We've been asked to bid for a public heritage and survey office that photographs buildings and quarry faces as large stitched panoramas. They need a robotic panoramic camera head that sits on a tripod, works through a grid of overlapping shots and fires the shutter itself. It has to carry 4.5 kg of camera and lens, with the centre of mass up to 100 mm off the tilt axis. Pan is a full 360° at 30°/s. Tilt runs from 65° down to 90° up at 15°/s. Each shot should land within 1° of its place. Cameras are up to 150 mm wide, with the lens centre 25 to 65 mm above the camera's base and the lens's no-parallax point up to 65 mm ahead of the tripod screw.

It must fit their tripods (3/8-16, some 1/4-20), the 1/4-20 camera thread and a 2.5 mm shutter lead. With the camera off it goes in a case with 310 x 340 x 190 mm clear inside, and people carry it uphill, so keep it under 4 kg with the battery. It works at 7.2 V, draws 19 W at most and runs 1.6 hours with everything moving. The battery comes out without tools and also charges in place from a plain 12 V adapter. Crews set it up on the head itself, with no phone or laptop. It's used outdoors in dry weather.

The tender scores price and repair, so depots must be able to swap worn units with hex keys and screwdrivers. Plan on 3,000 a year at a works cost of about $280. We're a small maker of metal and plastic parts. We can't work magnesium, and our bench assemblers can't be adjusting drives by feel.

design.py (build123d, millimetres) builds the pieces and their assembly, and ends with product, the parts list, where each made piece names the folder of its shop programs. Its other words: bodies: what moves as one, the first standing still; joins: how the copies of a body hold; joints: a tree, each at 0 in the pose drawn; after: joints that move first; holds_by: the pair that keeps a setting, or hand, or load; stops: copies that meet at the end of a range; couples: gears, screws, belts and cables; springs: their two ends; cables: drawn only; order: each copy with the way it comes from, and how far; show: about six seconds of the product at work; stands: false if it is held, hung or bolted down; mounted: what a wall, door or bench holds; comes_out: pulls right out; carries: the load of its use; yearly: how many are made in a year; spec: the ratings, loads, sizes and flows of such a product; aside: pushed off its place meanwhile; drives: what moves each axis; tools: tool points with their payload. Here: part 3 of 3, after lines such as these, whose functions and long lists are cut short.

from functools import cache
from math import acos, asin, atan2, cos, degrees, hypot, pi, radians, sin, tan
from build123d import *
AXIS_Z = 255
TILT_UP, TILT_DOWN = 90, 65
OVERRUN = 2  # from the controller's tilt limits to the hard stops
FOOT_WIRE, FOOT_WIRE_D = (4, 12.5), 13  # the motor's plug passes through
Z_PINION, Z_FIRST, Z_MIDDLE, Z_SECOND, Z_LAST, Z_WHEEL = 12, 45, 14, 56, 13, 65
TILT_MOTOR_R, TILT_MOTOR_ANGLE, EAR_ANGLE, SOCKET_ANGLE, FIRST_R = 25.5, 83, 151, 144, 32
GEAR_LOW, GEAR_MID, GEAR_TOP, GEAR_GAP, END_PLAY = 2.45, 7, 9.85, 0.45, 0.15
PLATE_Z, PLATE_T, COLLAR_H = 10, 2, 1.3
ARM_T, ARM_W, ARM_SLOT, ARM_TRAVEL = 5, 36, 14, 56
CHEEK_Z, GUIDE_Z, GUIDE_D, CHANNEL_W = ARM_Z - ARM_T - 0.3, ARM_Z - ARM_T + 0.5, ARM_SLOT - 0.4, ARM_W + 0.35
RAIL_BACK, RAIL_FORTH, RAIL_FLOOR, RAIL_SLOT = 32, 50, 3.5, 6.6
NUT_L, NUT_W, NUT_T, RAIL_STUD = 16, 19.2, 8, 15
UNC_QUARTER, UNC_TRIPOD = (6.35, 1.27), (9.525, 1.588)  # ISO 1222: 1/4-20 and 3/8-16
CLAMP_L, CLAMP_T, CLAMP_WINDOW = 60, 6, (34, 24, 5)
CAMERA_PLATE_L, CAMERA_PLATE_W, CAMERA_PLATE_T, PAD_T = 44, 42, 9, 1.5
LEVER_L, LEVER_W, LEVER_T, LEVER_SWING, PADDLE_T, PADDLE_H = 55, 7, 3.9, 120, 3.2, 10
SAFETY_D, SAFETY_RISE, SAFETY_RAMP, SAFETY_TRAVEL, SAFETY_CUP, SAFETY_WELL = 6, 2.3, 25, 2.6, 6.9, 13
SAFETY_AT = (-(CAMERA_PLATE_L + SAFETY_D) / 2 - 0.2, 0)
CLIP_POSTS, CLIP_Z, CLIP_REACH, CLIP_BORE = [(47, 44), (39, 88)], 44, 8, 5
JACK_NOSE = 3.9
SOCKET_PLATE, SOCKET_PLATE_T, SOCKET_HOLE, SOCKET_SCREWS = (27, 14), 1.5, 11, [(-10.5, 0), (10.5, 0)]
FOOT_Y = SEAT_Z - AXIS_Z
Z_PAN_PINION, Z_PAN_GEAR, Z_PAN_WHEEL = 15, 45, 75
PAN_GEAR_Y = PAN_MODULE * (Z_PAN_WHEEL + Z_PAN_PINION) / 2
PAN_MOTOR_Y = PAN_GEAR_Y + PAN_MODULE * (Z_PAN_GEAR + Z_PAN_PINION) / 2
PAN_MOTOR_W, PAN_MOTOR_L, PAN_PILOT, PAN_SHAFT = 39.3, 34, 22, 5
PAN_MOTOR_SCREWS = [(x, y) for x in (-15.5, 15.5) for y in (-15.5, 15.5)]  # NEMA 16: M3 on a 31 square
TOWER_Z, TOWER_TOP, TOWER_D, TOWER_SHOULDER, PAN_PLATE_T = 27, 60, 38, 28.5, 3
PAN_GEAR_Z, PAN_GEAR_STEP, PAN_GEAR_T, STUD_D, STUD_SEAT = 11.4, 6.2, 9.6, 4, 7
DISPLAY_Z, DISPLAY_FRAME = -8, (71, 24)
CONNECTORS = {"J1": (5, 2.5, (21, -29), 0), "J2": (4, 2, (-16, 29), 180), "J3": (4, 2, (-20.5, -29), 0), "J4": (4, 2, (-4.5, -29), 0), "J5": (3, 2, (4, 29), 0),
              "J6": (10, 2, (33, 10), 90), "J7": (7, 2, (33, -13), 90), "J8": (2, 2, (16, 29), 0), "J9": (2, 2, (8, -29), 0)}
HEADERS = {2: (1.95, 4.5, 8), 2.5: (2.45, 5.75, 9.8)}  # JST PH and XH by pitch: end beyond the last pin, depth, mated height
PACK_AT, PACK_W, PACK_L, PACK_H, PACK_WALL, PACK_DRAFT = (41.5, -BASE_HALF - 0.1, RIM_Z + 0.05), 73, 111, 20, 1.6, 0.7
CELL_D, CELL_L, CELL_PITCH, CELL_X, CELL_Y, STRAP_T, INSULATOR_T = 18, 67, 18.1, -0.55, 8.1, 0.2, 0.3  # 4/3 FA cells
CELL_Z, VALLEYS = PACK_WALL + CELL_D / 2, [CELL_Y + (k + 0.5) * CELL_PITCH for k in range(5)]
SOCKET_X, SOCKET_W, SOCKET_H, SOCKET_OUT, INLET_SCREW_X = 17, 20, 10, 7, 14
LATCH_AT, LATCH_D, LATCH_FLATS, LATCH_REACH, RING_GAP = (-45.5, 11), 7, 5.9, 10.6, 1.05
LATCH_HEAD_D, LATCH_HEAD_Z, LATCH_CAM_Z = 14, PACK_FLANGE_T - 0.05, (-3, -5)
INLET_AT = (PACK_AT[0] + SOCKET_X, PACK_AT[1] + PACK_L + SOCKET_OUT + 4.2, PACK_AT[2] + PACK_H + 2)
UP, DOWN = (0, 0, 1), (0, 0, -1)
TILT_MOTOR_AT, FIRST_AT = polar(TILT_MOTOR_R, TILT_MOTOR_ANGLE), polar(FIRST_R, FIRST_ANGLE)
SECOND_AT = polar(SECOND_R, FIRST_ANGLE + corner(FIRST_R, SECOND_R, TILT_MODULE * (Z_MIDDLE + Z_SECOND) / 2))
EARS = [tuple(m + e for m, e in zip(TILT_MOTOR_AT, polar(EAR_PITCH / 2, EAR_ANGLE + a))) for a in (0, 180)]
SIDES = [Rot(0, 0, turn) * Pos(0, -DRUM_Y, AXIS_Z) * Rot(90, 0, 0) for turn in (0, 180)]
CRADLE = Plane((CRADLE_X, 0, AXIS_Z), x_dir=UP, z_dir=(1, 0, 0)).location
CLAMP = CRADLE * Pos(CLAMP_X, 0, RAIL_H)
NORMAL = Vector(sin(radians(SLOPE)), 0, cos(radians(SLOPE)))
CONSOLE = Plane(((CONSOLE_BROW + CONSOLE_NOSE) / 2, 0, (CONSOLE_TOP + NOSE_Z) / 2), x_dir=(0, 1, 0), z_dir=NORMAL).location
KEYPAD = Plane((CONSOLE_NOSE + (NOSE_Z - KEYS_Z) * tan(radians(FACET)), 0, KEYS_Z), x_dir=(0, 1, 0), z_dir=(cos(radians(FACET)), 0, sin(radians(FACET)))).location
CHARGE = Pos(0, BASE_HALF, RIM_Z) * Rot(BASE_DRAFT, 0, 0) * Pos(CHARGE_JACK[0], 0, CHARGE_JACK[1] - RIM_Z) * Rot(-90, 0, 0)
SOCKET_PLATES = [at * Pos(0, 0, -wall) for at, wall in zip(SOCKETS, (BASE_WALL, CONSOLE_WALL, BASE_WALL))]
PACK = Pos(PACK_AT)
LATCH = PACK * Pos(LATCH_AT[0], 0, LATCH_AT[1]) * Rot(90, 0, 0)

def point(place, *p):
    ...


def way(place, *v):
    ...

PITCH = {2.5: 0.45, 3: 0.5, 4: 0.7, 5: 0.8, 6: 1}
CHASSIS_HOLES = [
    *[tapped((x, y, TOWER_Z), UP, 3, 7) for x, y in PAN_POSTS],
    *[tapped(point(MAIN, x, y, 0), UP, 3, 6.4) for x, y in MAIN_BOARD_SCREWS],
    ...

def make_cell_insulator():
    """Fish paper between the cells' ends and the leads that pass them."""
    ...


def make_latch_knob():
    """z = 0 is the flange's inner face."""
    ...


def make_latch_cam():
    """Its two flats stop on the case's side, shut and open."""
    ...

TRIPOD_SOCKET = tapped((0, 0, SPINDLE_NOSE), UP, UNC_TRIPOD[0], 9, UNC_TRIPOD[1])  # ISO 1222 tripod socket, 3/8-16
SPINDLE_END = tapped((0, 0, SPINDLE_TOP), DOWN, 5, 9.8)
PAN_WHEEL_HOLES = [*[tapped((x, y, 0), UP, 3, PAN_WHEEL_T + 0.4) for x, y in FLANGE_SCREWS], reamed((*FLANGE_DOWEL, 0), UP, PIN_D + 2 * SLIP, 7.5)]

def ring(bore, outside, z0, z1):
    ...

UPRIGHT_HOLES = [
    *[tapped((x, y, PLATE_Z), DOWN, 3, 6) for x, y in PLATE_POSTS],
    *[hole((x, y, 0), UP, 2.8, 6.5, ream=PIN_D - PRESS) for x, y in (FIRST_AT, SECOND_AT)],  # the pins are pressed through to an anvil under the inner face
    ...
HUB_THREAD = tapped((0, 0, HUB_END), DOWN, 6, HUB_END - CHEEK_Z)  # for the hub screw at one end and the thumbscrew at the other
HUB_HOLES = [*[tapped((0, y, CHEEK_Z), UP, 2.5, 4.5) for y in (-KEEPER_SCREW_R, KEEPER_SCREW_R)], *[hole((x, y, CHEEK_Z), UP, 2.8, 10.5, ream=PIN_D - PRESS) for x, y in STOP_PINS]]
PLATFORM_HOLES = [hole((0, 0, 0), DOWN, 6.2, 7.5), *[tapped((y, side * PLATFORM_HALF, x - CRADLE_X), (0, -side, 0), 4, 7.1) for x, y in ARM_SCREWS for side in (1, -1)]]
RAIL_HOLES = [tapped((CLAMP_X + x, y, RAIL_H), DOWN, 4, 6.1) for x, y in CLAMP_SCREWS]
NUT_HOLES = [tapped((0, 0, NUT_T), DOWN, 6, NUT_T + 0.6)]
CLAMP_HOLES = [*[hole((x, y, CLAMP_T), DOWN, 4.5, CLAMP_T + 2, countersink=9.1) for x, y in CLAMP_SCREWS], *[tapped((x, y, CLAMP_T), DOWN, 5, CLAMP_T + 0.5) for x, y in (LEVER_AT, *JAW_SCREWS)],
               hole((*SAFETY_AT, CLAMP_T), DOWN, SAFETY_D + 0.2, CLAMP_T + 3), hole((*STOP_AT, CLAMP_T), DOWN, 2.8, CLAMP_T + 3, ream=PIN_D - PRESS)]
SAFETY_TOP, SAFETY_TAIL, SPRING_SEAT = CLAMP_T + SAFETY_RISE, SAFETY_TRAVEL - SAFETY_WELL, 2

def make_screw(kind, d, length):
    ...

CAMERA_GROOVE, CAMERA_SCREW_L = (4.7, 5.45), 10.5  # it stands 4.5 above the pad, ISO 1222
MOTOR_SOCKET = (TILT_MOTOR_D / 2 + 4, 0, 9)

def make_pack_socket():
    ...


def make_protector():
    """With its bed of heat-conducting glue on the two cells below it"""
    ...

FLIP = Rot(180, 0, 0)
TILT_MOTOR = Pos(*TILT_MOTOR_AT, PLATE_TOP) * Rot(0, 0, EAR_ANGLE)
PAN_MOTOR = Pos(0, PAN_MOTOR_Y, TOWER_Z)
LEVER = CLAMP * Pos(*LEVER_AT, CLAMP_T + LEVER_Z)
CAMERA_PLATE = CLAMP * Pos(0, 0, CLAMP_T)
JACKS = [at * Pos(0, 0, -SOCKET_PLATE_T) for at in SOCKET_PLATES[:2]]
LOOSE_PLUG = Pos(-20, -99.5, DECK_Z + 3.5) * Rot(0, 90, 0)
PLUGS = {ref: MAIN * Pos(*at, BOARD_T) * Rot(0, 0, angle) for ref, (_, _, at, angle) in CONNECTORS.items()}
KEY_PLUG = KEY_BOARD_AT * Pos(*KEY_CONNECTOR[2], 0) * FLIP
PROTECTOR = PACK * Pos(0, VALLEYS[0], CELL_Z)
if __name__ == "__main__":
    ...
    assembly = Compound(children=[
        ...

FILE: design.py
        PACK * Plane.YZ.offset(CELL_X + CELL_L / 2 + STRAP_T).location * make_cell_insulator(),  # Cell insulator-1
        PROTECTOR * make_protector(),  # Pack protector-1
        PACK * Pos(SOCKET_X, PACK_L, PACK_H - SOCKET_H) * make_pack_socket(),  # Pack socket-1
        LATCH * make_latch_knob(),  # Latch knob-1
        LATCH * make_latch_cam(),  # Latch cam-1
        LATCH * Pos(0, 0, 0.05 - RING_GAP / 2) * Torus((LATCH_D + 1.5) / 2, 0.75),  # Latch ring-1
        LATCH * Pos(0, 0, LATCH_CAM_Z[1] - 0.5) * ring(3.2, 7, 0, 0.5),  # Latch washer-1
        LATCH * Pos(0, 0, LATCH_CAM_Z[1] - 0.5) * FLIP * make_screw("TAPPING", 2.9, 6.5),  # Latch screw-1
    ])

# ---------------------------------------------------------------- product
def n(name, *numbers):
    return [f"{name}-{k}" for k in numbers or (1,)]


def every(name, count):
    return n(name, *range(1, count + 1))


def share(name, side, count):
    """The copies that belong to side 1 (near) or 2 (far), count to a side."""
    return n(name, *range((side - 1) * count + 1, side * count + 1))


def ones(*names):
    return [f"{name}-1" for name in names]


def made(name, material, finish, **more):
    return {name: {"folder": name.lower().replace(" ", "_"), "material": material, "finish": finish, **more}}


def bought(names, what, **more):
    return {name: {"bought": what, **more} for name in names.split(", ")}


def thread(male, d, pitch, a, b):
    return {"male": male, "d": d, "pitch": pitch, "from": list(a), "to": list(b)}


def threads(*holes):
    return [thread(False, h["tap"], h.get("pitch") or PITCH[h["tap"]], h["at"], Vector(h["at"]) + Vector(h["along"]) * h["tap_depth"]) for h in holes if "tap" in h]


def put(copies, source=None, travel=40):
    return {"put": copies, **({"from": list(source), "travel": travel} if source else {})}


def group(name, *steps):
    return {"group": name, "steps": list(steps)}


def lead(d, points, body="yoke", finish="black rubber"):
    at = [Vector(p) for p in points]
    ways = [((at[min(k + 1, len(at) - 1)] - at[k]).normalized() if k < len(at) - 1 else Vector()) + ((at[k] - at[k - 1]).normalized() if k else Vector()) for k in range(len(at))]
    return {"d": d, "finish": finish, "through": [[body, list(p), list(w.normalized())] for p, w in zip(at, ways)]}


def plug_top(ref):
    return point(PLUGS[ref], 0, 0, HEADERS[CONNECTORS[ref][1]][2])


def up_the_strut(side):
    x, z = FOOT_WIRE
    path = [(x, FOOT_Y - 6, z), (x, FOOT_Y + 7, z), (10, -160, z), (17.5, -146, z), (21, -125, z), (24, -90, z), (25.8, -66, z), (31, -40, 14), (29.5, -24, 18), (21, -11, 20.5)]
    socket = side * TILT_MOTOR * Rot(0, 0, SOCKET_ANGLE) * Pos(MOTOR_SOCKET)
    return [point(side, *p) for p in path] + [point(socket, 6, 0, 0), point(socket, 0, 0, 0)]


def through_clips(aside):
    return [(x - CLIP_REACH + aside, y + along, CLIP_Z - CLIP_BORE / 2 - 1) for x, y in CLIP_POSTS for along in (-10, -5, 5, 10)]


def in_pack(d, colour, *points):
    return lead(d, [point(PACK, *p) for p in points], "battery", f"{colour} plastic")


def drum_steps(side):
    out = way(SIDES[side - 1], *UP)
    inward, mine = tuple(-v for v in out), lambda name, count=1: share(name, side, count)
    return [group(f"upright {side}", put(mine("Upright")), put(mine("Upright dowel", 2), DOWN, 15), put(mine("Gear pin", 2), out), put(mine("Hub bearing outer") + mine("Hub bearing inner"), out),
                  put(mine("Wave washer"), inward, 10), put(mine("Friction washer"), inward, 10), group(f"hub {side}", put(mine("Hub")), put(mine("Tilt stop pin"), inward, 15)), put([f"@hub {side}"], inward),
                  *[put(mine(name), out) for name in ("Tilt wheel", "Hub washer", "Hub screw", "First gear", "Second gear")],
                  group(f"motor plate {side}", put(mine("Tilt plate")), put(mine("Tilt motor") + mine("Tilt rotor"), out, 20), put(mine("Tilt motor screw", 2), out, 25), put(mine("Tilt pinion"), inward, 15)),
                  put([f"@motor plate {side}"], out), put(mine("Tilt plate screw", 3), out)),
            put([f"@upright {side}"], UP, 30), put(mine("Upright screw", 4), DOWN, 90), put(mine("Cable bush"), DOWN, 90)]


def cover_steps(side):
    out = way(SIDES[side - 1], *UP)
    inward = tuple(-v for v in out)
    return [step for name in ("Strut", "Drum") for step in (
        group(f"{name} cover {side}", put(n(f"{name} cover", side)), put(share(f"{name} insert", side, 3), inward, 15)),
        put([f"@{name} cover {side}"], out, 20), put(share(f"{name} screw", side, 3), inward, 50))]


BLACK, ANODISED, CAST, TURNED_STEEL, WROUGHT = "#141414 plastic", "#181818 anodised", "aluminium A380", "free-cutting steel 11SMnPb30", "aluminium 6061-T6"
SCREW = dict(finish="blackened steel")
PAN_STEPPER = "stepper motor 39 x 34, short shaft 5 x 10, 1.8 deg, 1 A, 2.9 ohms, 0.18 N m"
TILT_STEPPER = "pancake stepper motor 36 x 17.5, shaft 3 x 9, 1.8 deg, 1 A, 2.2 ohms, 0.09 N m"
BACK, ABOVE, BELOW, OUTSIDE, BEHIND_KEYS = tuple(-NORMAL), way(CRADLE, *UP), way(CRADLE, *DOWN), (0, -1, 0), way(KEYPAD, *DOWN)
TILT_STOPS = (-TILT_UP - TILT_DOWN - OVERRUN, OVERRUN)
SIDE_NAMES = {1: "near", 2: "far"}
SOCKET_THREADS = [thread(False, 3, PITCH[3], (x, y, 0), (x, y, -SOCKET_PLATE_T - COLLAR_H)) for x, y in SOCKET_SCREWS]
TILT_TRAIN = [("second gear", "Second gear", SECOND_AT), ("first gear", "First gear", FIRST_AT), ("rotor", "Tilt pinion", TILT_MOTOR_AT)]

product = {
    "name": "Robotic panoramic camera head",
    "yearly": 3000,
    "pieces": {
        **made("Chassis", CAST, "#141414 paint", threads=threads(*CHASSIS_HOLES)),
        **made("Upright", CAST, "#141414 paint", threads=threads(*UPRIGHT_HOLES)),
        **made("Bottom cover", "ABS", BLACK), **made("Drum cover", "ABS", BLACK), **made("Strut cover", "ABS", BLACK),
        **made("Console", "ABS", "#d5d5cc plastic"), **made("Bezel", "PC", "#3a3a38 plastic"), **made("Window", "PC", "clear"), **made("Keypad", "silicone", "#4a4a4a rubber"),
        **made("Main board", "FR4", "green"), **made("Key board", "FR4", "green"),
        **made("Jack plate", "steel DC01", "zinc steel", threads=SOCKET_THREADS), **made("Charge plate", "steel DC01", "zinc steel", threads=SOCKET_THREADS),
        **made("Battery case", "ABS", BLACK), **made("Battery lid", "ABS", BLACK), **made("Cell strap", "nickel silver", "nickel silver"), **made("Cell insulator", "card", "card"),
        **made("Latch knob", "acetal (POM)", BLACK), **made("Latch cam", "acetal (POM)", BLACK),
        **made("Foot", WROUGHT, ANODISED), **made("Spindle", TURNED_STEEL, "nickel", threads=threads(TRIPOD_SOCKET, SPINDLE_END)),

        **made("Pan wheel", "brass C360", "brass", threads=threads(*PAN_WHEEL_HOLES)), **made("Inner spacer", WROUGHT, "aluminium"), **made("Outer spacer", WROUGHT, "aluminium"),
        **made("Spindle cap", WROUGHT, "aluminium"), **made("Pan plate", WROUGHT, "aluminium"), **made("Gear stud", "steel C45", "steel"),
        **made("Pan gear", "sintered steel", "steel"), **made("Pan pinion", "brass C360", "brass"),
        **made("Hub", "aluminium 7075-T6", ANODISED, threads=threads(HUB_THREAD, *HUB_HOLES)), **made("Keeper", "stainless steel 304", "stainless steel"),
        **made("Tilt wheel", "sintered steel", "steel"), **made("First gear", "sintered steel", "steel"),
        **made("Second gear", "sintered steel", "steel"), **made("Tilt pinion", "brass C360", "brass"), **made("Tilt plate", "steel DC01", "zinc steel", threads=[thread(False, 3, PITCH[3], (x, y, PLATE_T), (x, y, -COLLAR_H)) for x, y in EARS]),
        **made("Arm", WROUGHT, ANODISED), **made("Platform", WROUGHT, ANODISED, threads=threads(*PLATFORM_HOLES)), **made("Rail", WROUGHT, ANODISED, threads=threads(*RAIL_HOLES)),
        **made("Rail nut", "mild steel S235", "blackened steel", threads=threads(*NUT_HOLES)), **made("Clamp", WROUGHT, ANODISED, threads=threads(*CLAMP_HOLES)),
        **made("Lever", "zinc", "nickel"), **made("Safety pin", "zinc", "nickel"), **made("Safety spring", "stainless steel 304", "stainless steel"),
        **made("Jaw", WROUGHT, ANODISED), **made("Camera plate", WROUGHT, ANODISED), **made("Pad", "rubber", "black rubber"),
        **bought("Pan motor", PAN_STEPPER, finish="#303030 paint", grams=140, threads=[thread(False, 3, 0.5, (x, y, 0), (x, y, 4.5)) for x, y in PAN_MOTOR_SCREWS]),
        **bought("Pan rotor", PAN_STEPPER, finish="steel", grams=40),
        **bought("Tilt motor", TILT_STEPPER, finish="#303030 paint", grams=58),
        **bought("Tilt rotor", TILT_STEPPER, finish="steel", grams=17),
        **bought("Pan bearing inner, Pan bearing outer", "BEARING 6804"),
        **bought("Hub bearing inner, Hub bearing outer", "BEARING 6802"),
        **bought("Wave washer", "wave washer 33 x 39 x 0.5, 2.8 high free, 90 N at 1.4", finish="blackened steel", material="spring steel", grams=1.4),
        **bought("Friction washer", "nylon washer 33 x 39 x 1", finish=BLACK, material="PA6"),
        **bought("Hub washer", "heavy washer DIN 7349, 6.4 x 17 x 3", finish="zinc steel", material="steel C45"),
        **bought("Thumbscrew washer", "large washer DIN 440, 6.6 x 22 x 2", finish="stainless steel", material="stainless steel 304"),
        **bought("Jaw spring", "disc springs DIN 2093 C 12.5, three in series, 2.4 high free, 146 N at 1.5", finish="blackened steel", material="spring steel"),
        **bought("Thread reducer", "tripod bush 3/8-16 to 1/4-20", finish="brass", material="brass C360", threads=[thread(True, *UNC_TRIPOD, (0, 0, 0), (0, 0, 8)), thread(False, *UNC_QUARTER, (0, 0, -1), (0, 0, 8))]),
        **bought("Camera screw", "captive camera screw 1/4-20 x 10.5", finish="stainless steel", material="stainless steel 304", threads=[thread(True, *UNC_QUARTER, (0, 0, CAMERA_GROOVE[1]), (0, 0, CAMERA_SCREW_L))]),
        **bought("Thumbscrew", "fluted thumbscrew 22 with steel collar, M6 x 10", finish=BLACK, grams=9, threads=[thread(True, 6, 1, (0, 0, 0), (0, 0, -10))]),
        **bought("Rail knob", "fluted thumbscrew 28 with steel collar, M6 x 15", finish=BLACK, grams=14, threads=[thread(True, 6, 1, (0, 0, 0), (0, 0, -RAIL_STUD))]),
        **bought("Lever screw", "shoulder screw 6 x 4, M5", finish="stainless steel", material="stainless steel 304", threads=[thread(True, 5, 0.8, (0, 0, 0), (0, 0, -5.5))]),
        **bought("Jaw screw", "shoulder screw 6 x 6, M5", finish="stainless steel", material="stainless steel 304", threads=[thread(True, 5, 0.8, (0, 0, 0), (0, 0, -5.5))]),
        **bought("Level", "circular bubble level 14 x 6", finish="#b5d95a plastic", material="acrylic", grams=1),
        **bought("Display", "LCD module 16 x 2, backlit, 5 V, 80 x 36", finish="#8d9796 plastic", grams=32),
        **bought("Cell", "NiMH cell 4/3 FA, 18 x 67, sleeved, 1.2 V 4300 mAh", finish="#3f8f4f plastic", material="steel DC01", grams=60),
        **bought("Pack protector", "battery thermal breaker 70 C 5 A with 10k thermistor", finish="white plastic", grams=1),
        **bought("Pack socket", "blade battery socket, 3 poles, 7 A", finish=BLACK, grams=3), **bought("Battery inlet", "blade battery header, 3 poles, 7 A", finish=BLACK, grams=4),
        **bought("Battery connector", "JST XH connector, 5 poles, 3 A each", finish="white plastic", grams=1), **bought("Motor connector", "JST PH connector, 4 poles, 2 A", finish="white plastic", grams=0.5),
        **bought("Camera connector", "JST PH connector, 3 poles", finish="white plastic", grams=0.4), **bought("Display connector", "JST PH connector, 10 poles", finish="white plastic", grams=1),
        **bought("Key connector", "JST PH connector, 7 poles", finish="white plastic", grams=0.8), **bought("Socket connector", "JST PH connector, 2 poles, 2 A", finish="white plastic", grams=0.3),
        **bought("Jack", "panel jack 2.5 mm, 3 poles", finish="nickel", grams=2, threads=[thread(True, 6, 0.5, (0, 0, 0), (0, 0, JACK_NOSE))]),
        **bought("Camera lead plug", "moulded plug 2.5 mm, 3 poles, of the shutter lead", finish=BLACK, grams=2),
        **bought("Jack nut", "panel nut M6x0.5, 8 across flats", finish="nickel", material="brass C360", threads=[thread(False, 6, 0.5, (0, 0, 0), (0, 0, 1.5))]),
        **bought("Charge socket", "JACK 5.5x2.1"), **bought("Charge socket nut", "ISO4035 M8x1"),
        **bought("Gear pin", "hardened dowel pin ISO 8734, 3 x 12", finish="steel", material="bearing steel 100Cr6"), **bought("Upright dowel, Pan plate dowel", "ISO2338 3x8"), **bought("Stop pin, Tilt stop pin, Pan wheel dowel", "ISO2338 3x10"),
        **bought("Gear clip", "DIN6799 3.2"), **bought("Screw clip", "DIN6799 5"), **bought("Latch washer", "ISO7089 M3"), **bought("Cable clip", "nylon P-clip for 5 mm, M3", finish="white plastic", material="PA6"),
        **bought("Latch ring", "ORING 7x1.5"), **bought("Cable bush", "nylon snap bush for a 13 hole, 11 bore", finish="white plastic", material="PA6"),
        # The screws of the spindle, hubs, gear plates, motors, keepers, jaw and lever go in with medium threadlocker; only their threads are listed
        **bought("Drum insert, Strut insert", "INSERT M3x4"), **bought("Cap screw", "ISO4762 M5x16"), **bought("Upright screw", "ISO4762 M4x10"), **bought("Pan plate screw", "ISO4762 M3x10"),
        **bought("Tilt plate screw", "ISO4762 M3x8"), **bought("Tilt motor screw", "ISO4762 M3x5"), **bought("Foot screw", "ISO10642 M3x16", **SCREW), **bought("Drum screw", "ISO10642 M3x30", **SCREW),
        **bought("Strut screw", "ISO10642 M3x25", **SCREW), **bought("Arm screw, Clamp screw", "ISO10642 M4x12", **SCREW), **bought("Keeper screw", "ISO7380 M2.5x6", **SCREW),
        **bought("Bottom screw", "ISO7380 M3x8", **SCREW), **bought("Pan motor screw, Socket plate screw", "ISO7380 M3x6"), **bought("Hub screw", "ISO4762 M6x12"), **bought("Main board screw, Inlet screw, Cable clip screw", "ISO7045 M3x8"),
        **bought("Display screw, Key board screw", "TAPPING 2.2x6.5"), **bought("Console screw", "TAPPING 2.9x9.5"), **bought("Latch screw", "TAPPING 2.9x6.5"),
    },
    "bodies": {
        "foot": [*ones("Foot", "Spindle", "Thread reducer", "Pan wheel", "Pan wheel dowel", "Inner spacer", "Spindle cap", "Cap screw"), *every("Foot screw", 3), *every("Pan bearing inner", 2)],
        "yoke": [*ones("Chassis", "Bottom cover", "Outer spacer", "Pan plate", "Gear stud", "Gear clip", "Pan motor", "Level", "Console", "Bezel", "Window", "Display", "Keypad", "Key board", "Main board",
                       "Battery connector", "Camera connector", "Display connector", "Charge socket", "Charge socket nut", "Charge plate", "Battery inlet"),
                 *[c for name in ("Pan bearing outer", "Upright", "Drum cover", "Strut cover", "Hub bearing outer", "Wave washer", "Friction washer", "Tilt plate", "Tilt motor", "Key board screw", "Key connector",
                                  "Socket connector", "Jack", "Jack nut", "Jack plate", "Inlet screw", "Camera lead plug", "Cable bush", "Cable clip", "Cable clip screw", "Pan plate dowel") for c in every(name, 2)],
                 *[c for name in ("Pan plate screw", "Pan motor screw", "Upright dowel", "Gear pin", "Tilt motor screw", "Console screw", "Display screw", "Main board screw") for c in every(name, 4)],
                 *[c for name in ("Bottom screw", "Drum insert", "Strut insert", "Drum screw", "Strut screw", "Tilt plate screw", "Socket plate screw") for c in every(name, 6)],
                 *every("Upright screw", 8), *every("Motor connector", 3)],
        "pan gear": ones("Pan gear"), "pan rotor": ones("Pan rotor", "Pan pinion"),
        "hubs": [*[c for name in ("Hub", "Hub bearing inner", "Tilt stop pin", "Tilt wheel", "Hub washer", "Hub screw") for c in every(name, 2)], *every("Keeper", 4), *every("Keeper screw", 4)],
        **{f"{side} {body}": n(piece, k) + (n("Tilt rotor", k) if body == "rotor" else []) for k, side in SIDE_NAMES.items() for body, piece, _ in TILT_TRAIN},
        **{f"{side} thumbscrew": n("Thumbscrew", k) + n("Thumbscrew washer", k) for k, side in SIDE_NAMES.items()},
        "cradle": [*every("Arm", 2), *every("Arm screw", 4), *ones("Platform")], "rail nut": ones("Rail nut"), "rail knob": ones("Rail knob"),
        "rail": [*ones("Rail", "Clamp", "Stop pin", "Jaw", "Lever screw", "Safety spring"), *every("Clamp screw", 4), *every("Jaw screw", 2), *every("Jaw spring", 2)],
        "lever": ones("Lever"), "safety pin": ones("Safety pin"), "camera plate": ones("Camera plate", "Pad"), "camera screw": ones("Camera screw", "Screw clip"),
        "battery": [*ones("Battery case", "Battery lid", "Cell insulator", "Pack protector", "Pack socket"), *every("Cell", 6), *every("Cell strap", 5)],
        "latch": ones("Latch knob", "Latch cam", "Latch ring", "Latch washer", "Latch screw"),
    },
    "joins": [
        ["Gear stud-1", "Pan plate-1", "press"], ["Pan pinion-1", "Pan rotor-1", "press"], ["Stop pin-1", "Clamp-1", "press"], ["Pan wheel dowel-1", "Spindle-1", "press"],
        *[[c, "Chassis-1", "press"] for c in every("Pan plate dowel", 2)],
        *[[c, f"Upright-{k}", "press"] for k in SIDE_NAMES for c in share("Gear pin", k, 2) + share("Upright dowel", k, 2)],
        *[[f"{a}-{k}", f"{b}-{k}", "press"] for k in SIDE_NAMES for a, b in (("Tilt pinion", "Tilt rotor"), ("Tilt stop pin", "Hub"))],
        *[[f"Tilt wheel-{k}", f"Hub-{k}", "glue"] for k in SIDE_NAMES],
        *[[f"Cable bush-{k}", f"Upright-{k}", "snap"] for k in SIDE_NAMES],
        *[[c, f"{name} cover-{k}", "press"] for k in SIDE_NAMES for name in ("Drum", "Strut") for c in share(f"{name} insert", k, 3)],  # knurled, and melted in with a hot tip
        ["Level-1", "Chassis-1", "glue"], ["Bezel-1", "Console-1", "glue"], ["Window-1", "Console-1", "glue"], ["Pad-1", "Camera plate-1", "glue"],
        *[[c, "Main board-1", "solder"] for c in ones("Battery connector", "Camera connector", "Display connector", "Key connector") + every("Motor connector", 3) + every("Socket connector", 2)],
        ["Key connector-2", "Key board-1", "solder"],
        ["Camera lead plug-1", "Jack-1", "press"],  # it pulls out; the jack's contact springs hold it
        ["Camera lead plug-2", "Chassis-1", "rests"],  # the camera's end of the shutter lead
        ["Battery lid-1", "Battery case-1", "weld"],  # ultrasonic
        *[[f"Cell strap-{k}", f"Cell-{k + j}", "weld"] for k in range(1, 6) for j in (0, 1)],  # spot welds
        *[["Pack protector-1", c, "glue"] for c in n("Cell", 1, 2)], *[["Cell insulator-1", c, "glue"] for c in n("Cell strap", 1, 3, 5)], ["Pack socket-1", "Battery case-1", "glue"],
    ],
    "joints": [
        {"name": "pan", "type": "hinge", "on": "foot", "moves": "yoke", "at": [0, 0, TOWER_Z], "axis": UP, "range": [-180, 180]},
        {"name": "tilt", "type": "hinge", "on": "yoke", "moves": "hubs", "at": [0, 0, AXIS_Z], "axis": [0, 1, 0], "range": TILT_STOPS},
        {"name": "pan gear", "type": "hinge", "on": "yoke", "moves": "pan gear", "at": [0, PAN_GEAR_Y, PAN_GEAR_Z + 4], "axis": UP},
        {"name": "pan rotor", "type": "hinge", "on": "yoke", "moves": "pan rotor", "at": [0, PAN_MOTOR_Y, TOWER_Z], "axis": UP},
        *[{"name": f"{side} {body}", "type": "hinge", "on": "yoke", "moves": f"{side} {body}", "at": point(SIDES[k - 1], *at, GEAR_MID), "axis": [0, 1, 0]} for k, side in SIDE_NAMES.items() for body, _, at in TILT_TRAIN],
        *[{"name": f"{side} thumbscrew", "type": "screw", "pitch": 1, "on": "hubs", "moves": f"{side} thumbscrew", "at": point(SIDES[k - 1], 0, 0, GUIDE_Z), "axis": way(SIDES[k - 1], *DOWN),
           "range": [0, 3600], "comes_out": True} for k, side in SIDE_NAMES.items()],
        {"name": "height", "type": "slide", "on": "hubs", "moves": "cradle", "at": [0, 0, AXIS_Z], "axis": BELOW, "range": [0, ARM_TRAVEL],
         "after": {"near thumbscrew": 180, "far thumbscrew": 180}, "holds_by": ["Thumbscrew washer-1", "Arm-1"]},
        {"name": "rail nut", "type": "slide", "on": "cradle", "moves": "rail nut", "at": point(CRADLE, 0, 0, RAIL_FLOOR), "axis": ABOVE, "range": [0, 0.5], "after": {"rail knob": 180}, "holds_by": ["Rail knob-1", "Platform-1"]},
        {"name": "rail knob", "type": "screw", "pitch": 1, "on": "rail nut", "moves": "rail knob", "at": point(CRADLE, 0, 0, RAIL_FLOOR), "axis": BELOW, "range": [0, 2520], "comes_out": True},
        {"name": "rail", "type": "slide", "on": "cradle", "moves": "rail", "at": point(CRADLE, 0, 0, 0), "axis": UP, "range": [-RAIL_BACK, RAIL_FORTH], "after": {"rail knob": 180}, "holds_by": ["Rail nut-1", "Rail-1"]},
        {"name": "safety pin", "type": "slide", "on": "rail", "moves": "safety pin", "at": point(CLAMP, *SAFETY_AT, 0), "axis": BELOW, "range": [0, SAFETY_TRAVEL]},
        {"name": "lever", "type": "hinge", "on": "rail", "moves": "lever", "at": point(LEVER, 0, 0, 2), "axis": ABOVE, "range": [0, LEVER_SWING], "holds_by": ["Lever-1", "Camera plate-1"]},
        {"name": "camera plate", "type": "slide", "on": "rail", "moves": "camera plate", "at": point(CAMERA_PLATE, 0, 0, 0), "axis": DOWN, "range": [0, (CAMERA_PLATE_L + CLAMP_L) / 2 + 1], "comes_out": True,
         "after": {"safety pin": SAFETY_TRAVEL, "lever": LEVER_SWING}, "holds_by": ["Safety pin-1", "Camera plate-1"]},
        {"name": "camera screw", "type": "hinge", "on": "camera plate", "moves": "camera screw", "at": point(CAMERA_PLATE, 0, 0, CAMERA_PLATE_T - 2), "axis": ABOVE},
        {"name": "battery", "type": "slide", "on": "yoke", "moves": "battery", "at": point(PACK, 0, PACK_L / 2, CELL_Z), "axis": OUTSIDE, "range": [0, PACK_L + SOCKET_OUT + 2], "comes_out": True,
         "after": {"latch": 90}, "holds_by": ["Latch cam-1", "Chassis-1"]},
        {"name": "latch", "type": "hinge", "on": "battery", "moves": "latch", "at": point(LATCH, 0, 0, 0), "axis": OUTSIDE, "range": [0, 90], "holds_by": ["Latch ring-1", "Battery case-1"]},
    ],
    "stops": [
        *[{"joint": "tilt", "at": at, "between": ["Tilt stop pin-1", "Upright-1"]} for at in TILT_STOPS],
        *[{"joint": "height", "at": at, "between": ["Arm-1", "Hub-1"]} for at in (0, ARM_TRAVEL)],
        *[{"joint": "rail", "at": at, "between": ["Rail-1", "Rail knob-1"]} for at in (-RAIL_BACK, RAIL_FORTH)],
        {"joint": "safety pin", "at": 0, "between": ["Safety pin-1", "Clamp-1"]}, {"joint": "safety pin", "at": SAFETY_TRAVEL, "between": ["Safety pin-1", "Rail-1"]},
        *[{"joint": "lever", "at": at, "between": ["Lever-1", "Clamp-1"]} for at in (0, LEVER_SWING)],
        {"joint": "camera plate", "at": 0, "between": ["Camera plate-1", "Stop pin-1"]},
        *[{"joint": "latch", "at": at, "between": ["Latch cam-1", "Battery case-1"]} for at in (0, 90)],
    ],
    "couples": [
        {"follows": "pan gear", "drive": "pan", "ratio": Z_PAN_WHEEL / Z_PAN_PINION, "between": ["Pan gear-1", "Pan wheel-1"]},
        {"follows": "pan rotor", "drive": "pan gear", "ratio": -Z_PAN_GEAR / Z_PAN_PINION, "between": ["Pan pinion-1", "Pan gear-1"]},
        *[c for k, side in SIDE_NAMES.items() for c in (
            {"follows": f"{side} second gear", "drive": "tilt", "ratio": -Z_WHEEL / Z_LAST, "between": [f"Second gear-{k}", f"Tilt wheel-{k}"]},
            {"follows": f"{side} first gear", "drive": f"{side} second gear", "ratio": -Z_SECOND / Z_MIDDLE, "between": [f"First gear-{k}", f"Second gear-{k}"]},
            {"follows": f"{side} rotor", "drive": f"{side} first gear", "ratio": -Z_FIRST / Z_PINION, "between": [f"Tilt pinion-{k}", f"First gear-{k}"]})],
    ],
    "springs": [{"copy": "Safety spring-1", "from": ["rail", point(CLAMP, *SAFETY_AT, -SAFETY_WELL)], "to": ["safety pin", point(CLAMP, *SAFETY_AT, SPRING_SEAT)]}],
    # Pan: 0.12 N m running, 0.18 holding, x 15 x 0.88; rated at 0.7 A a phase, as it runs beside the tilt. Tilt: two motors of 0.065 running, 0.09 holding, x 75 x 0.78, less 0.8 for the drag of the friction washers.
    # With the power off, drag and detent hold 1.75 N m, which is 4.5 kg set 40 out of balance; more than that runs down to a hard stop, slowed by the drag and the motors.
    "drives": [{"joint": "pan", "by": ["Pan motor-1", "Pan rotor-1"], "rated": 1.1, "peak": 2.3, "speed": 30, "brake": False},
               {"joint": "tilt", "by": ["Tilt motor-1", "Tilt rotor-1"], "rated": 6.8, "peak": 9.7, "speed": 15, "brake": False}],
    "tools": [{"on": "Camera plate-1", "at": point(CAMERA_PLATE, 0, 0, CAMERA_PLATE_T + PAD_T), "payload_kg": 4.5}],
    # Rails: 7.2 V, 2.5 A with all motors running (3 A from a flat pack) and 0.8 A standing, through the pack's breaker, J1 (two pins a pole, and the thermistor), the 5 A fuse F1 and the power latch Q1;
    # D4 trips F1 on reverse polarity; with the pack out, D7 takes up what back-driven motors feed into the rail. 5 V, 0.15 A, from U2, which the pack or the adapter feeds.
    # Charging: a plain 12 V adapter on J9. Q3 and Q4 limit it to 0.43 A, a tenth of the pack's capacity; it flows only while U1 holds Q5 on, and U1 ends it on the fall of voltage, at 45 C or after 14 hours.
    # Near tilt motor: driver U3, J2. Far tilt motor: U4, J3. Pan motor: U5, J4. Each takes 1 A a phase, and half of that at a standstill; the pan motor takes 0.7 A while the tilt runs.
    # Each driver has its own step line and reports its motor's load, so that U1 finds the tilt's stop and steps one tilt motor alone until both carry alike.
    # Display: J6. Six keys: J7; OK sets the power latch; cancel stops the steps with the motors holding, and held down it drops the latch, which cuts the drives.
    # Shutter and focus: isolators U6 and U7, J5. Remote trigger: J8. USB: J10, behind the TVS array U8.
    # Each lead is drawn as one line, with as many cores as its plug has poles; the two grey ones are flat
    "cables": [
        lead(2.5, [plug_top("J2"), (-9, -95, 38.5), (-4, -105, 35), (2, -114, 42), (4, -116.5, 55), *up_the_strut(SIDES[0])]),
        lead(2.5, [plug_top("J3"), (-12, -33.5, 38), (0, -31, 33.5), (20, -24, 33.5), (33, -13, 35.5), (36.5, 2, 38), (37.5, 20, 40), *through_clips(-1.2), (21, 107, 43), (7, 113, 47), (-4, 116.5, 59), *up_the_strut(SIDES[1])]),
        lead(2.5, [plug_top("J4"), (3.5, -32.5, 39), (14, -28, 37.5), (28, -19, 40), (35, -3, 45), (36.5, 30, 50), (34, 62, 54), (21, 80, 55.5), (5, 79, 55.5), point(PAN_MOTOR, 0, PAN_MOTOR_W / 2 + 3, PAN_MOTOR_L - 5.5)]),
        lead(3, [plug_top("J1"), (29, -31, 37), (35, -22, 32.5), (37.5, -9, 31.5), (42, 3, 28), (51, 8, 25), (58, 1, 23), point(Pos(INLET_AT), 0, 4, -7)], finish="red rubber"),
        lead(2, [plug_top("J9"), (17, -32, 40.5), (30, -26, 42), (38, -14, 41.5), (40, 10, 41), *through_clips(1.3), (31, 108, 40.3), point(SOCKET_PLATES[2], 0, 0, -13)], finish="red rubber"),
        lead(1.5, [plug_top("J5"), (9.5, -94, 41), (6, -100, 39.5), (3, -103.5, 47), (2, -102, 55), (1.5, -97, 58.2), (0.5, -88, 58.6), point(JACKS[0], 0, 0, -11)]),
        lead(1.2, [plug_top("J6"), (41, -71, 40.5), (47, -60, 39), (51, -36, 44), (52, -12, 50), (48, 1, 59), (44, 5, 70), (48, 5, 76.5), (56, 2, 78), (64, -2, 75), point(CONSOLE, -3, 16, DISPLAY_Z - 4.4)], finish="grey plastic"),
        lead(1.2, [plug_top("J7"), (41, -48, 41), (47, -36, 41), (50.5, -14, 46), (47, -2, 56), (43, 0, 70), (47, -2, 76), (53, -11, 76), (58, -21, 73), point(CONSOLE, -26, 5, -18), point(CONSOLE, -26, -14, -19), point(KEY_PLUG, 0, 0, HEADERS[2][2])], finish="grey plastic"),
        lead(1.5, [plug_top("J8"), (25, -90, 39.5), (40, -80, 34.5), (51, -55, 35), (54, -10, 42), (45, 14, 59), (44, 20, 71), (50, 25, 77), (59, 31, 72.5), point(CONSOLE, 44, 5, -18), point(CONSOLE, 48, -16, -18.5), point(JACKS[1], 0, 0, -11)]),
        lead(2.8, [point(JACKS[0], 0, 0, JACK_NOSE + 16), (3, -82, 104), (13, -74, 104), (20, -56, 91), (28, -48, 85.5), (36, -61, 84.7), (37.6, -79, 85), (35, -93, 80), (25, -96, 79.5), (22, -86, 84), (30, -79, 87.5), (37, -75, 88.5),
                   (46, -72, 88.5), (56, -74, 88), (65, -81, 84.5), (66, -93, 76), (55, -100, 73.5), (34, -101, 76.5), (14, -101, 78), point(LOOSE_PLUG, 0, 0, 16)]),
        # The breaker lies next to the first cell's pole; beyond it the leads run behind the insulator. The two from the poles are flat.
        in_pack(0.3, "black", (CELL_X - CELL_L / 2, CELL_Y, CELL_Z), (-34.4, 9, 12), (-34.45, 12, 16), (-34.3, 14.3, 18), (-33, 15.5, 18.6), (-30, 15.7, 18.6), (-14, 15.7, 18.6), (-10, 15.7, 18)),
        in_pack(1.1, "black", (10, 18.6, 18.2), (14, 18.6, 18.2), (29, 18.6, 18.2), (32, 18.2, 18), (33.9, 19, 17.5), (34.2, 22, 16.8), (34.2, 28, 16.5), (34.2, 92, 16.5), (34.2, 101, 16.5), (34.1, 105, 16.8), (32.8, 106.9, 17), (30, 106.9, 17), (26, 106.6, 17), (SOCKET_X + 6, PACK_L - 3, 17)),
        in_pack(0.8, "white", (10, 15.7, 18.2), (14, 15.7, 18.2), (29, 15.7, 18.2), (32, 16.2, 18.7), (33.9, 18, 19), (34.2, 21, 18.8), (34.2, 28, 18.5), (34.2, 92, 18.5), (34.2, 101, 18.5), (34.1, 104.4, 18.7), (32.8, 106, 18.8), (29, 106, 18.8), (21, 106, 18.8), (SOCKET_X, PACK_L - 3, 18)),
        in_pack(0.3, "red", (CELL_X - CELL_L / 2, CELL_Y + 5 * CELL_PITCH, CELL_Z), (-34.4, 100, 12), (-34.45, 103, 15.5), (-34.3, 105.4, 17.4), (-32, 106.4, 18), (-26, 106.5, 18), (6, 106.5, 18), (SOCKET_X - 6, PACK_L - 3, 17)),
    ],
    "order": [
        put(ones("Chassis")), put(every("Pan plate dowel", 2), DOWN, 30),         group("camera socket", put(ones("Jack plate")), put(ones("Jack"), DOWN, 15), put(ones("Jack nut"), UP, 15)), put(["@camera socket"], DOWN, 90), put(n("Socket plate screw", 1, 2), UP, 15),
        group("charge socket", put(ones("Charge plate")), put(ones("Charge socket"), way(CHARGE, *UP), 20), put(ones("Charge socket nut"), way(CHARGE, *DOWN), 12)),
        put(["@charge socket"], way(CHARGE, *DOWN), 20), put(n("Socket plate screw", 5, 6), way(CHARGE, *UP), 15),
        *drum_steps(1), *drum_steps(2),
        group("console", put(ones("Console")), put(ones("Window"), NORMAL, 10), put(ones("Bezel"), NORMAL, 10),               group("remote socket", put(n("Jack plate", 2)), put(n("Jack", 2), BEHIND_KEYS, 15), put(n("Jack nut", 2), way(KEYPAD, *UP), 10)), put(["@remote socket"], BEHIND_KEYS, 10),
              put(n("Socket plate screw", 3, 4), way(KEYPAD, *UP), 10), put(ones("Keypad"), BEHIND_KEYS, 20),
              group("key board", put(ones("Key board")), put(n("Key connector", 2), BEHIND_KEYS, 10)), put(["@key board"], BEHIND_KEYS, 20), put(every("Key board screw", 2), BEHIND_KEYS, 20),
              put(ones("Display"), BACK, 12), put(every("Display screw", 4), BACK, 20)),
        put(["@console"], NORMAL, 50), put(every("Console screw", 4), BACK, 20),
        group("pan drive", put(ones("Pan plate")), put(ones("Gear stud"), DOWN, 15), put(ones("Pan motor", "Pan rotor"), UP, 20), put(every("Pan motor screw", 4), DOWN, 25), put(ones("Pan pinion"), DOWN, 15),
              put(ones("Pan gear"), DOWN, 20), put(ones("Gear clip"), (-1, 0, 0), 10),
              group("spindle", put(ones("Spindle")), put(ones("Pan wheel dowel"), DOWN, 15), put(ones("Pan wheel"), UP, 50)), put(["@spindle"], DOWN, 60), put(ones("Pan bearing inner", "Pan bearing outer"), UP),
              put(ones("Inner spacer", "Outer spacer"), UP), put(n("Pan bearing inner", 2) + n("Pan bearing outer", 2), UP), put(ones("Spindle cap"), UP), put(ones("Cap screw"), UP)),
        put(["@pan drive"], DOWN, 80), put(every("Pan plate screw", 4), DOWN),
        group("main board", put(ones("Main board")), put(ones("Battery connector", "Camera connector", "Display connector", "Key connector") + every("Motor connector", 3) + every("Socket connector", 2), DOWN, 10)),
        put(["@main board"], DOWN, 60), put(every("Main board screw", 4), DOWN, 60),
        put(ones("Battery inlet"), DOWN, 40), put(every("Inlet screw", 2), DOWN, 40), put(every("Cable clip", 2), DOWN, 50), put(every("Cable clip screw", 2), DOWN, 50),
        group("battery", put(ones("Battery case")), put(ones("Latch knob"), OUTSIDE, 15), *[put(ones(name), (0, 1, 0), 15) for name in ("Latch ring", "Latch cam", "Latch washer", "Latch screw")],
              group("cells", *[put(n("Cell", k), UP, 20) for k in range(1, 7)], put(n("Cell strap", 1, 3, 5), (1, 0, 0), 10), put(n("Cell strap", 2, 4), (-1, 0, 0), 10),
                    put(ones("Cell insulator"), (1, 0, 0), 10), put(ones("Pack protector"), UP, 10)),
              put(["@cells"], UP, 25), put(ones("Pack socket"), UP, 15), put(ones("Battery lid"), UP, 10)),
        put(["@battery"], DOWN, 40),  # after every lead has been plugged in
        put(ones("Bottom cover"), DOWN, 30), put(every("Bottom screw", 6), DOWN, 15), put(ones("Foot"), DOWN, 15), put(every("Foot screw", 3), DOWN, 20), put(ones("Thread reducer"), DOWN, 15), put(ones("Level"), UP, 15),
        *cover_steps(1), *cover_steps(2),
        put(n("Arm", 1), (0, 1, 0), 20), put(n("Arm", 2), (0, -1, 0), 20),
        *[put(share(name, k, count), way(SIDES[k - 1], *DOWN), 20) for k in SIDE_NAMES for name, count in (("Keeper", 2), ("Keeper screw", 2), ("Thumbscrew washer", 1), ("Thumbscrew", 1))],
        put(ones("Platform"), BELOW, 30), put(share("Arm screw", 1, 2), (0, -1, 0), 50), put(share("Arm screw", 2, 2), (0, 1, 0), 50),
        group("rail", put(ones("Rail")), put(ones("Safety spring"), ABOVE, 15), put(ones("Safety pin"), ABOVE, 15), group("clamp", put(ones("Clamp")), put(ones("Stop pin"), ABOVE, 15)), put(["@clamp"], ABOVE, 15),
              put(every("Clamp screw", 4), ABOVE, 20), put(ones("Jaw"), ABOVE, 15), put(every("Jaw spring", 2), ABOVE, 15), put(every("Jaw screw", 2), ABOVE, 25),
              group("camera plate", put(ones("Camera plate")), put(ones("Camera screw"), BELOW, 15), put(ones("Screw clip"), DOWN, 12), put(ones("Pad"), ABOVE, 10)),
              put(ones("Lever"), ABOVE, 15), put(ones("Lever screw"), ABOVE, 15), {**put(["@camera plate"], DOWN, 55), "aside": {"Safety pin-1": way(CLAMP, 0, 0, -SAFETY_TRAVEL)}}),
        put(["@rail"], ABOVE, 20), put(ones("Rail nut"), ABOVE, 20), put(ones("Rail knob"), BELOW, 20),
        put(every("Camera lead plug", 2), UP, 20),
    ],
    "show": [{"move": {"tilt": -65, "pan": -40}, "seconds": 1.3}, {"move": {"pan": 0}, "seconds": 0.6}, {"move": {"pan": 40}, "seconds": 0.6}, {"move": {"tilt": -115}, "seconds": 0.8},
             {"move": {"pan": 0}, "seconds": 0.6}, {"move": {"pan": -40}, "seconds": 0.6}, {"move": {"pan": 150, "tilt": -90}, "seconds": 1.6}, {"move": {"pan": 0, "tilt": 0}, "seconds": 1.4}],
    "carries": [{"on": ["Camera plate-1"], "newtons": 45}],
    "stands": False, "mounted": ["Foot-1"],
    "spec": {"size": [None, 271, 302], "grams": 3290, "volts": 7.2, "watts": 19, "run_hours": 1.6, "mates": [["Spindle-1", "3/8-16"], ["Thread reducer-1", "1/4-20"], ["Camera screw-1", "1/4-20"]]},
}
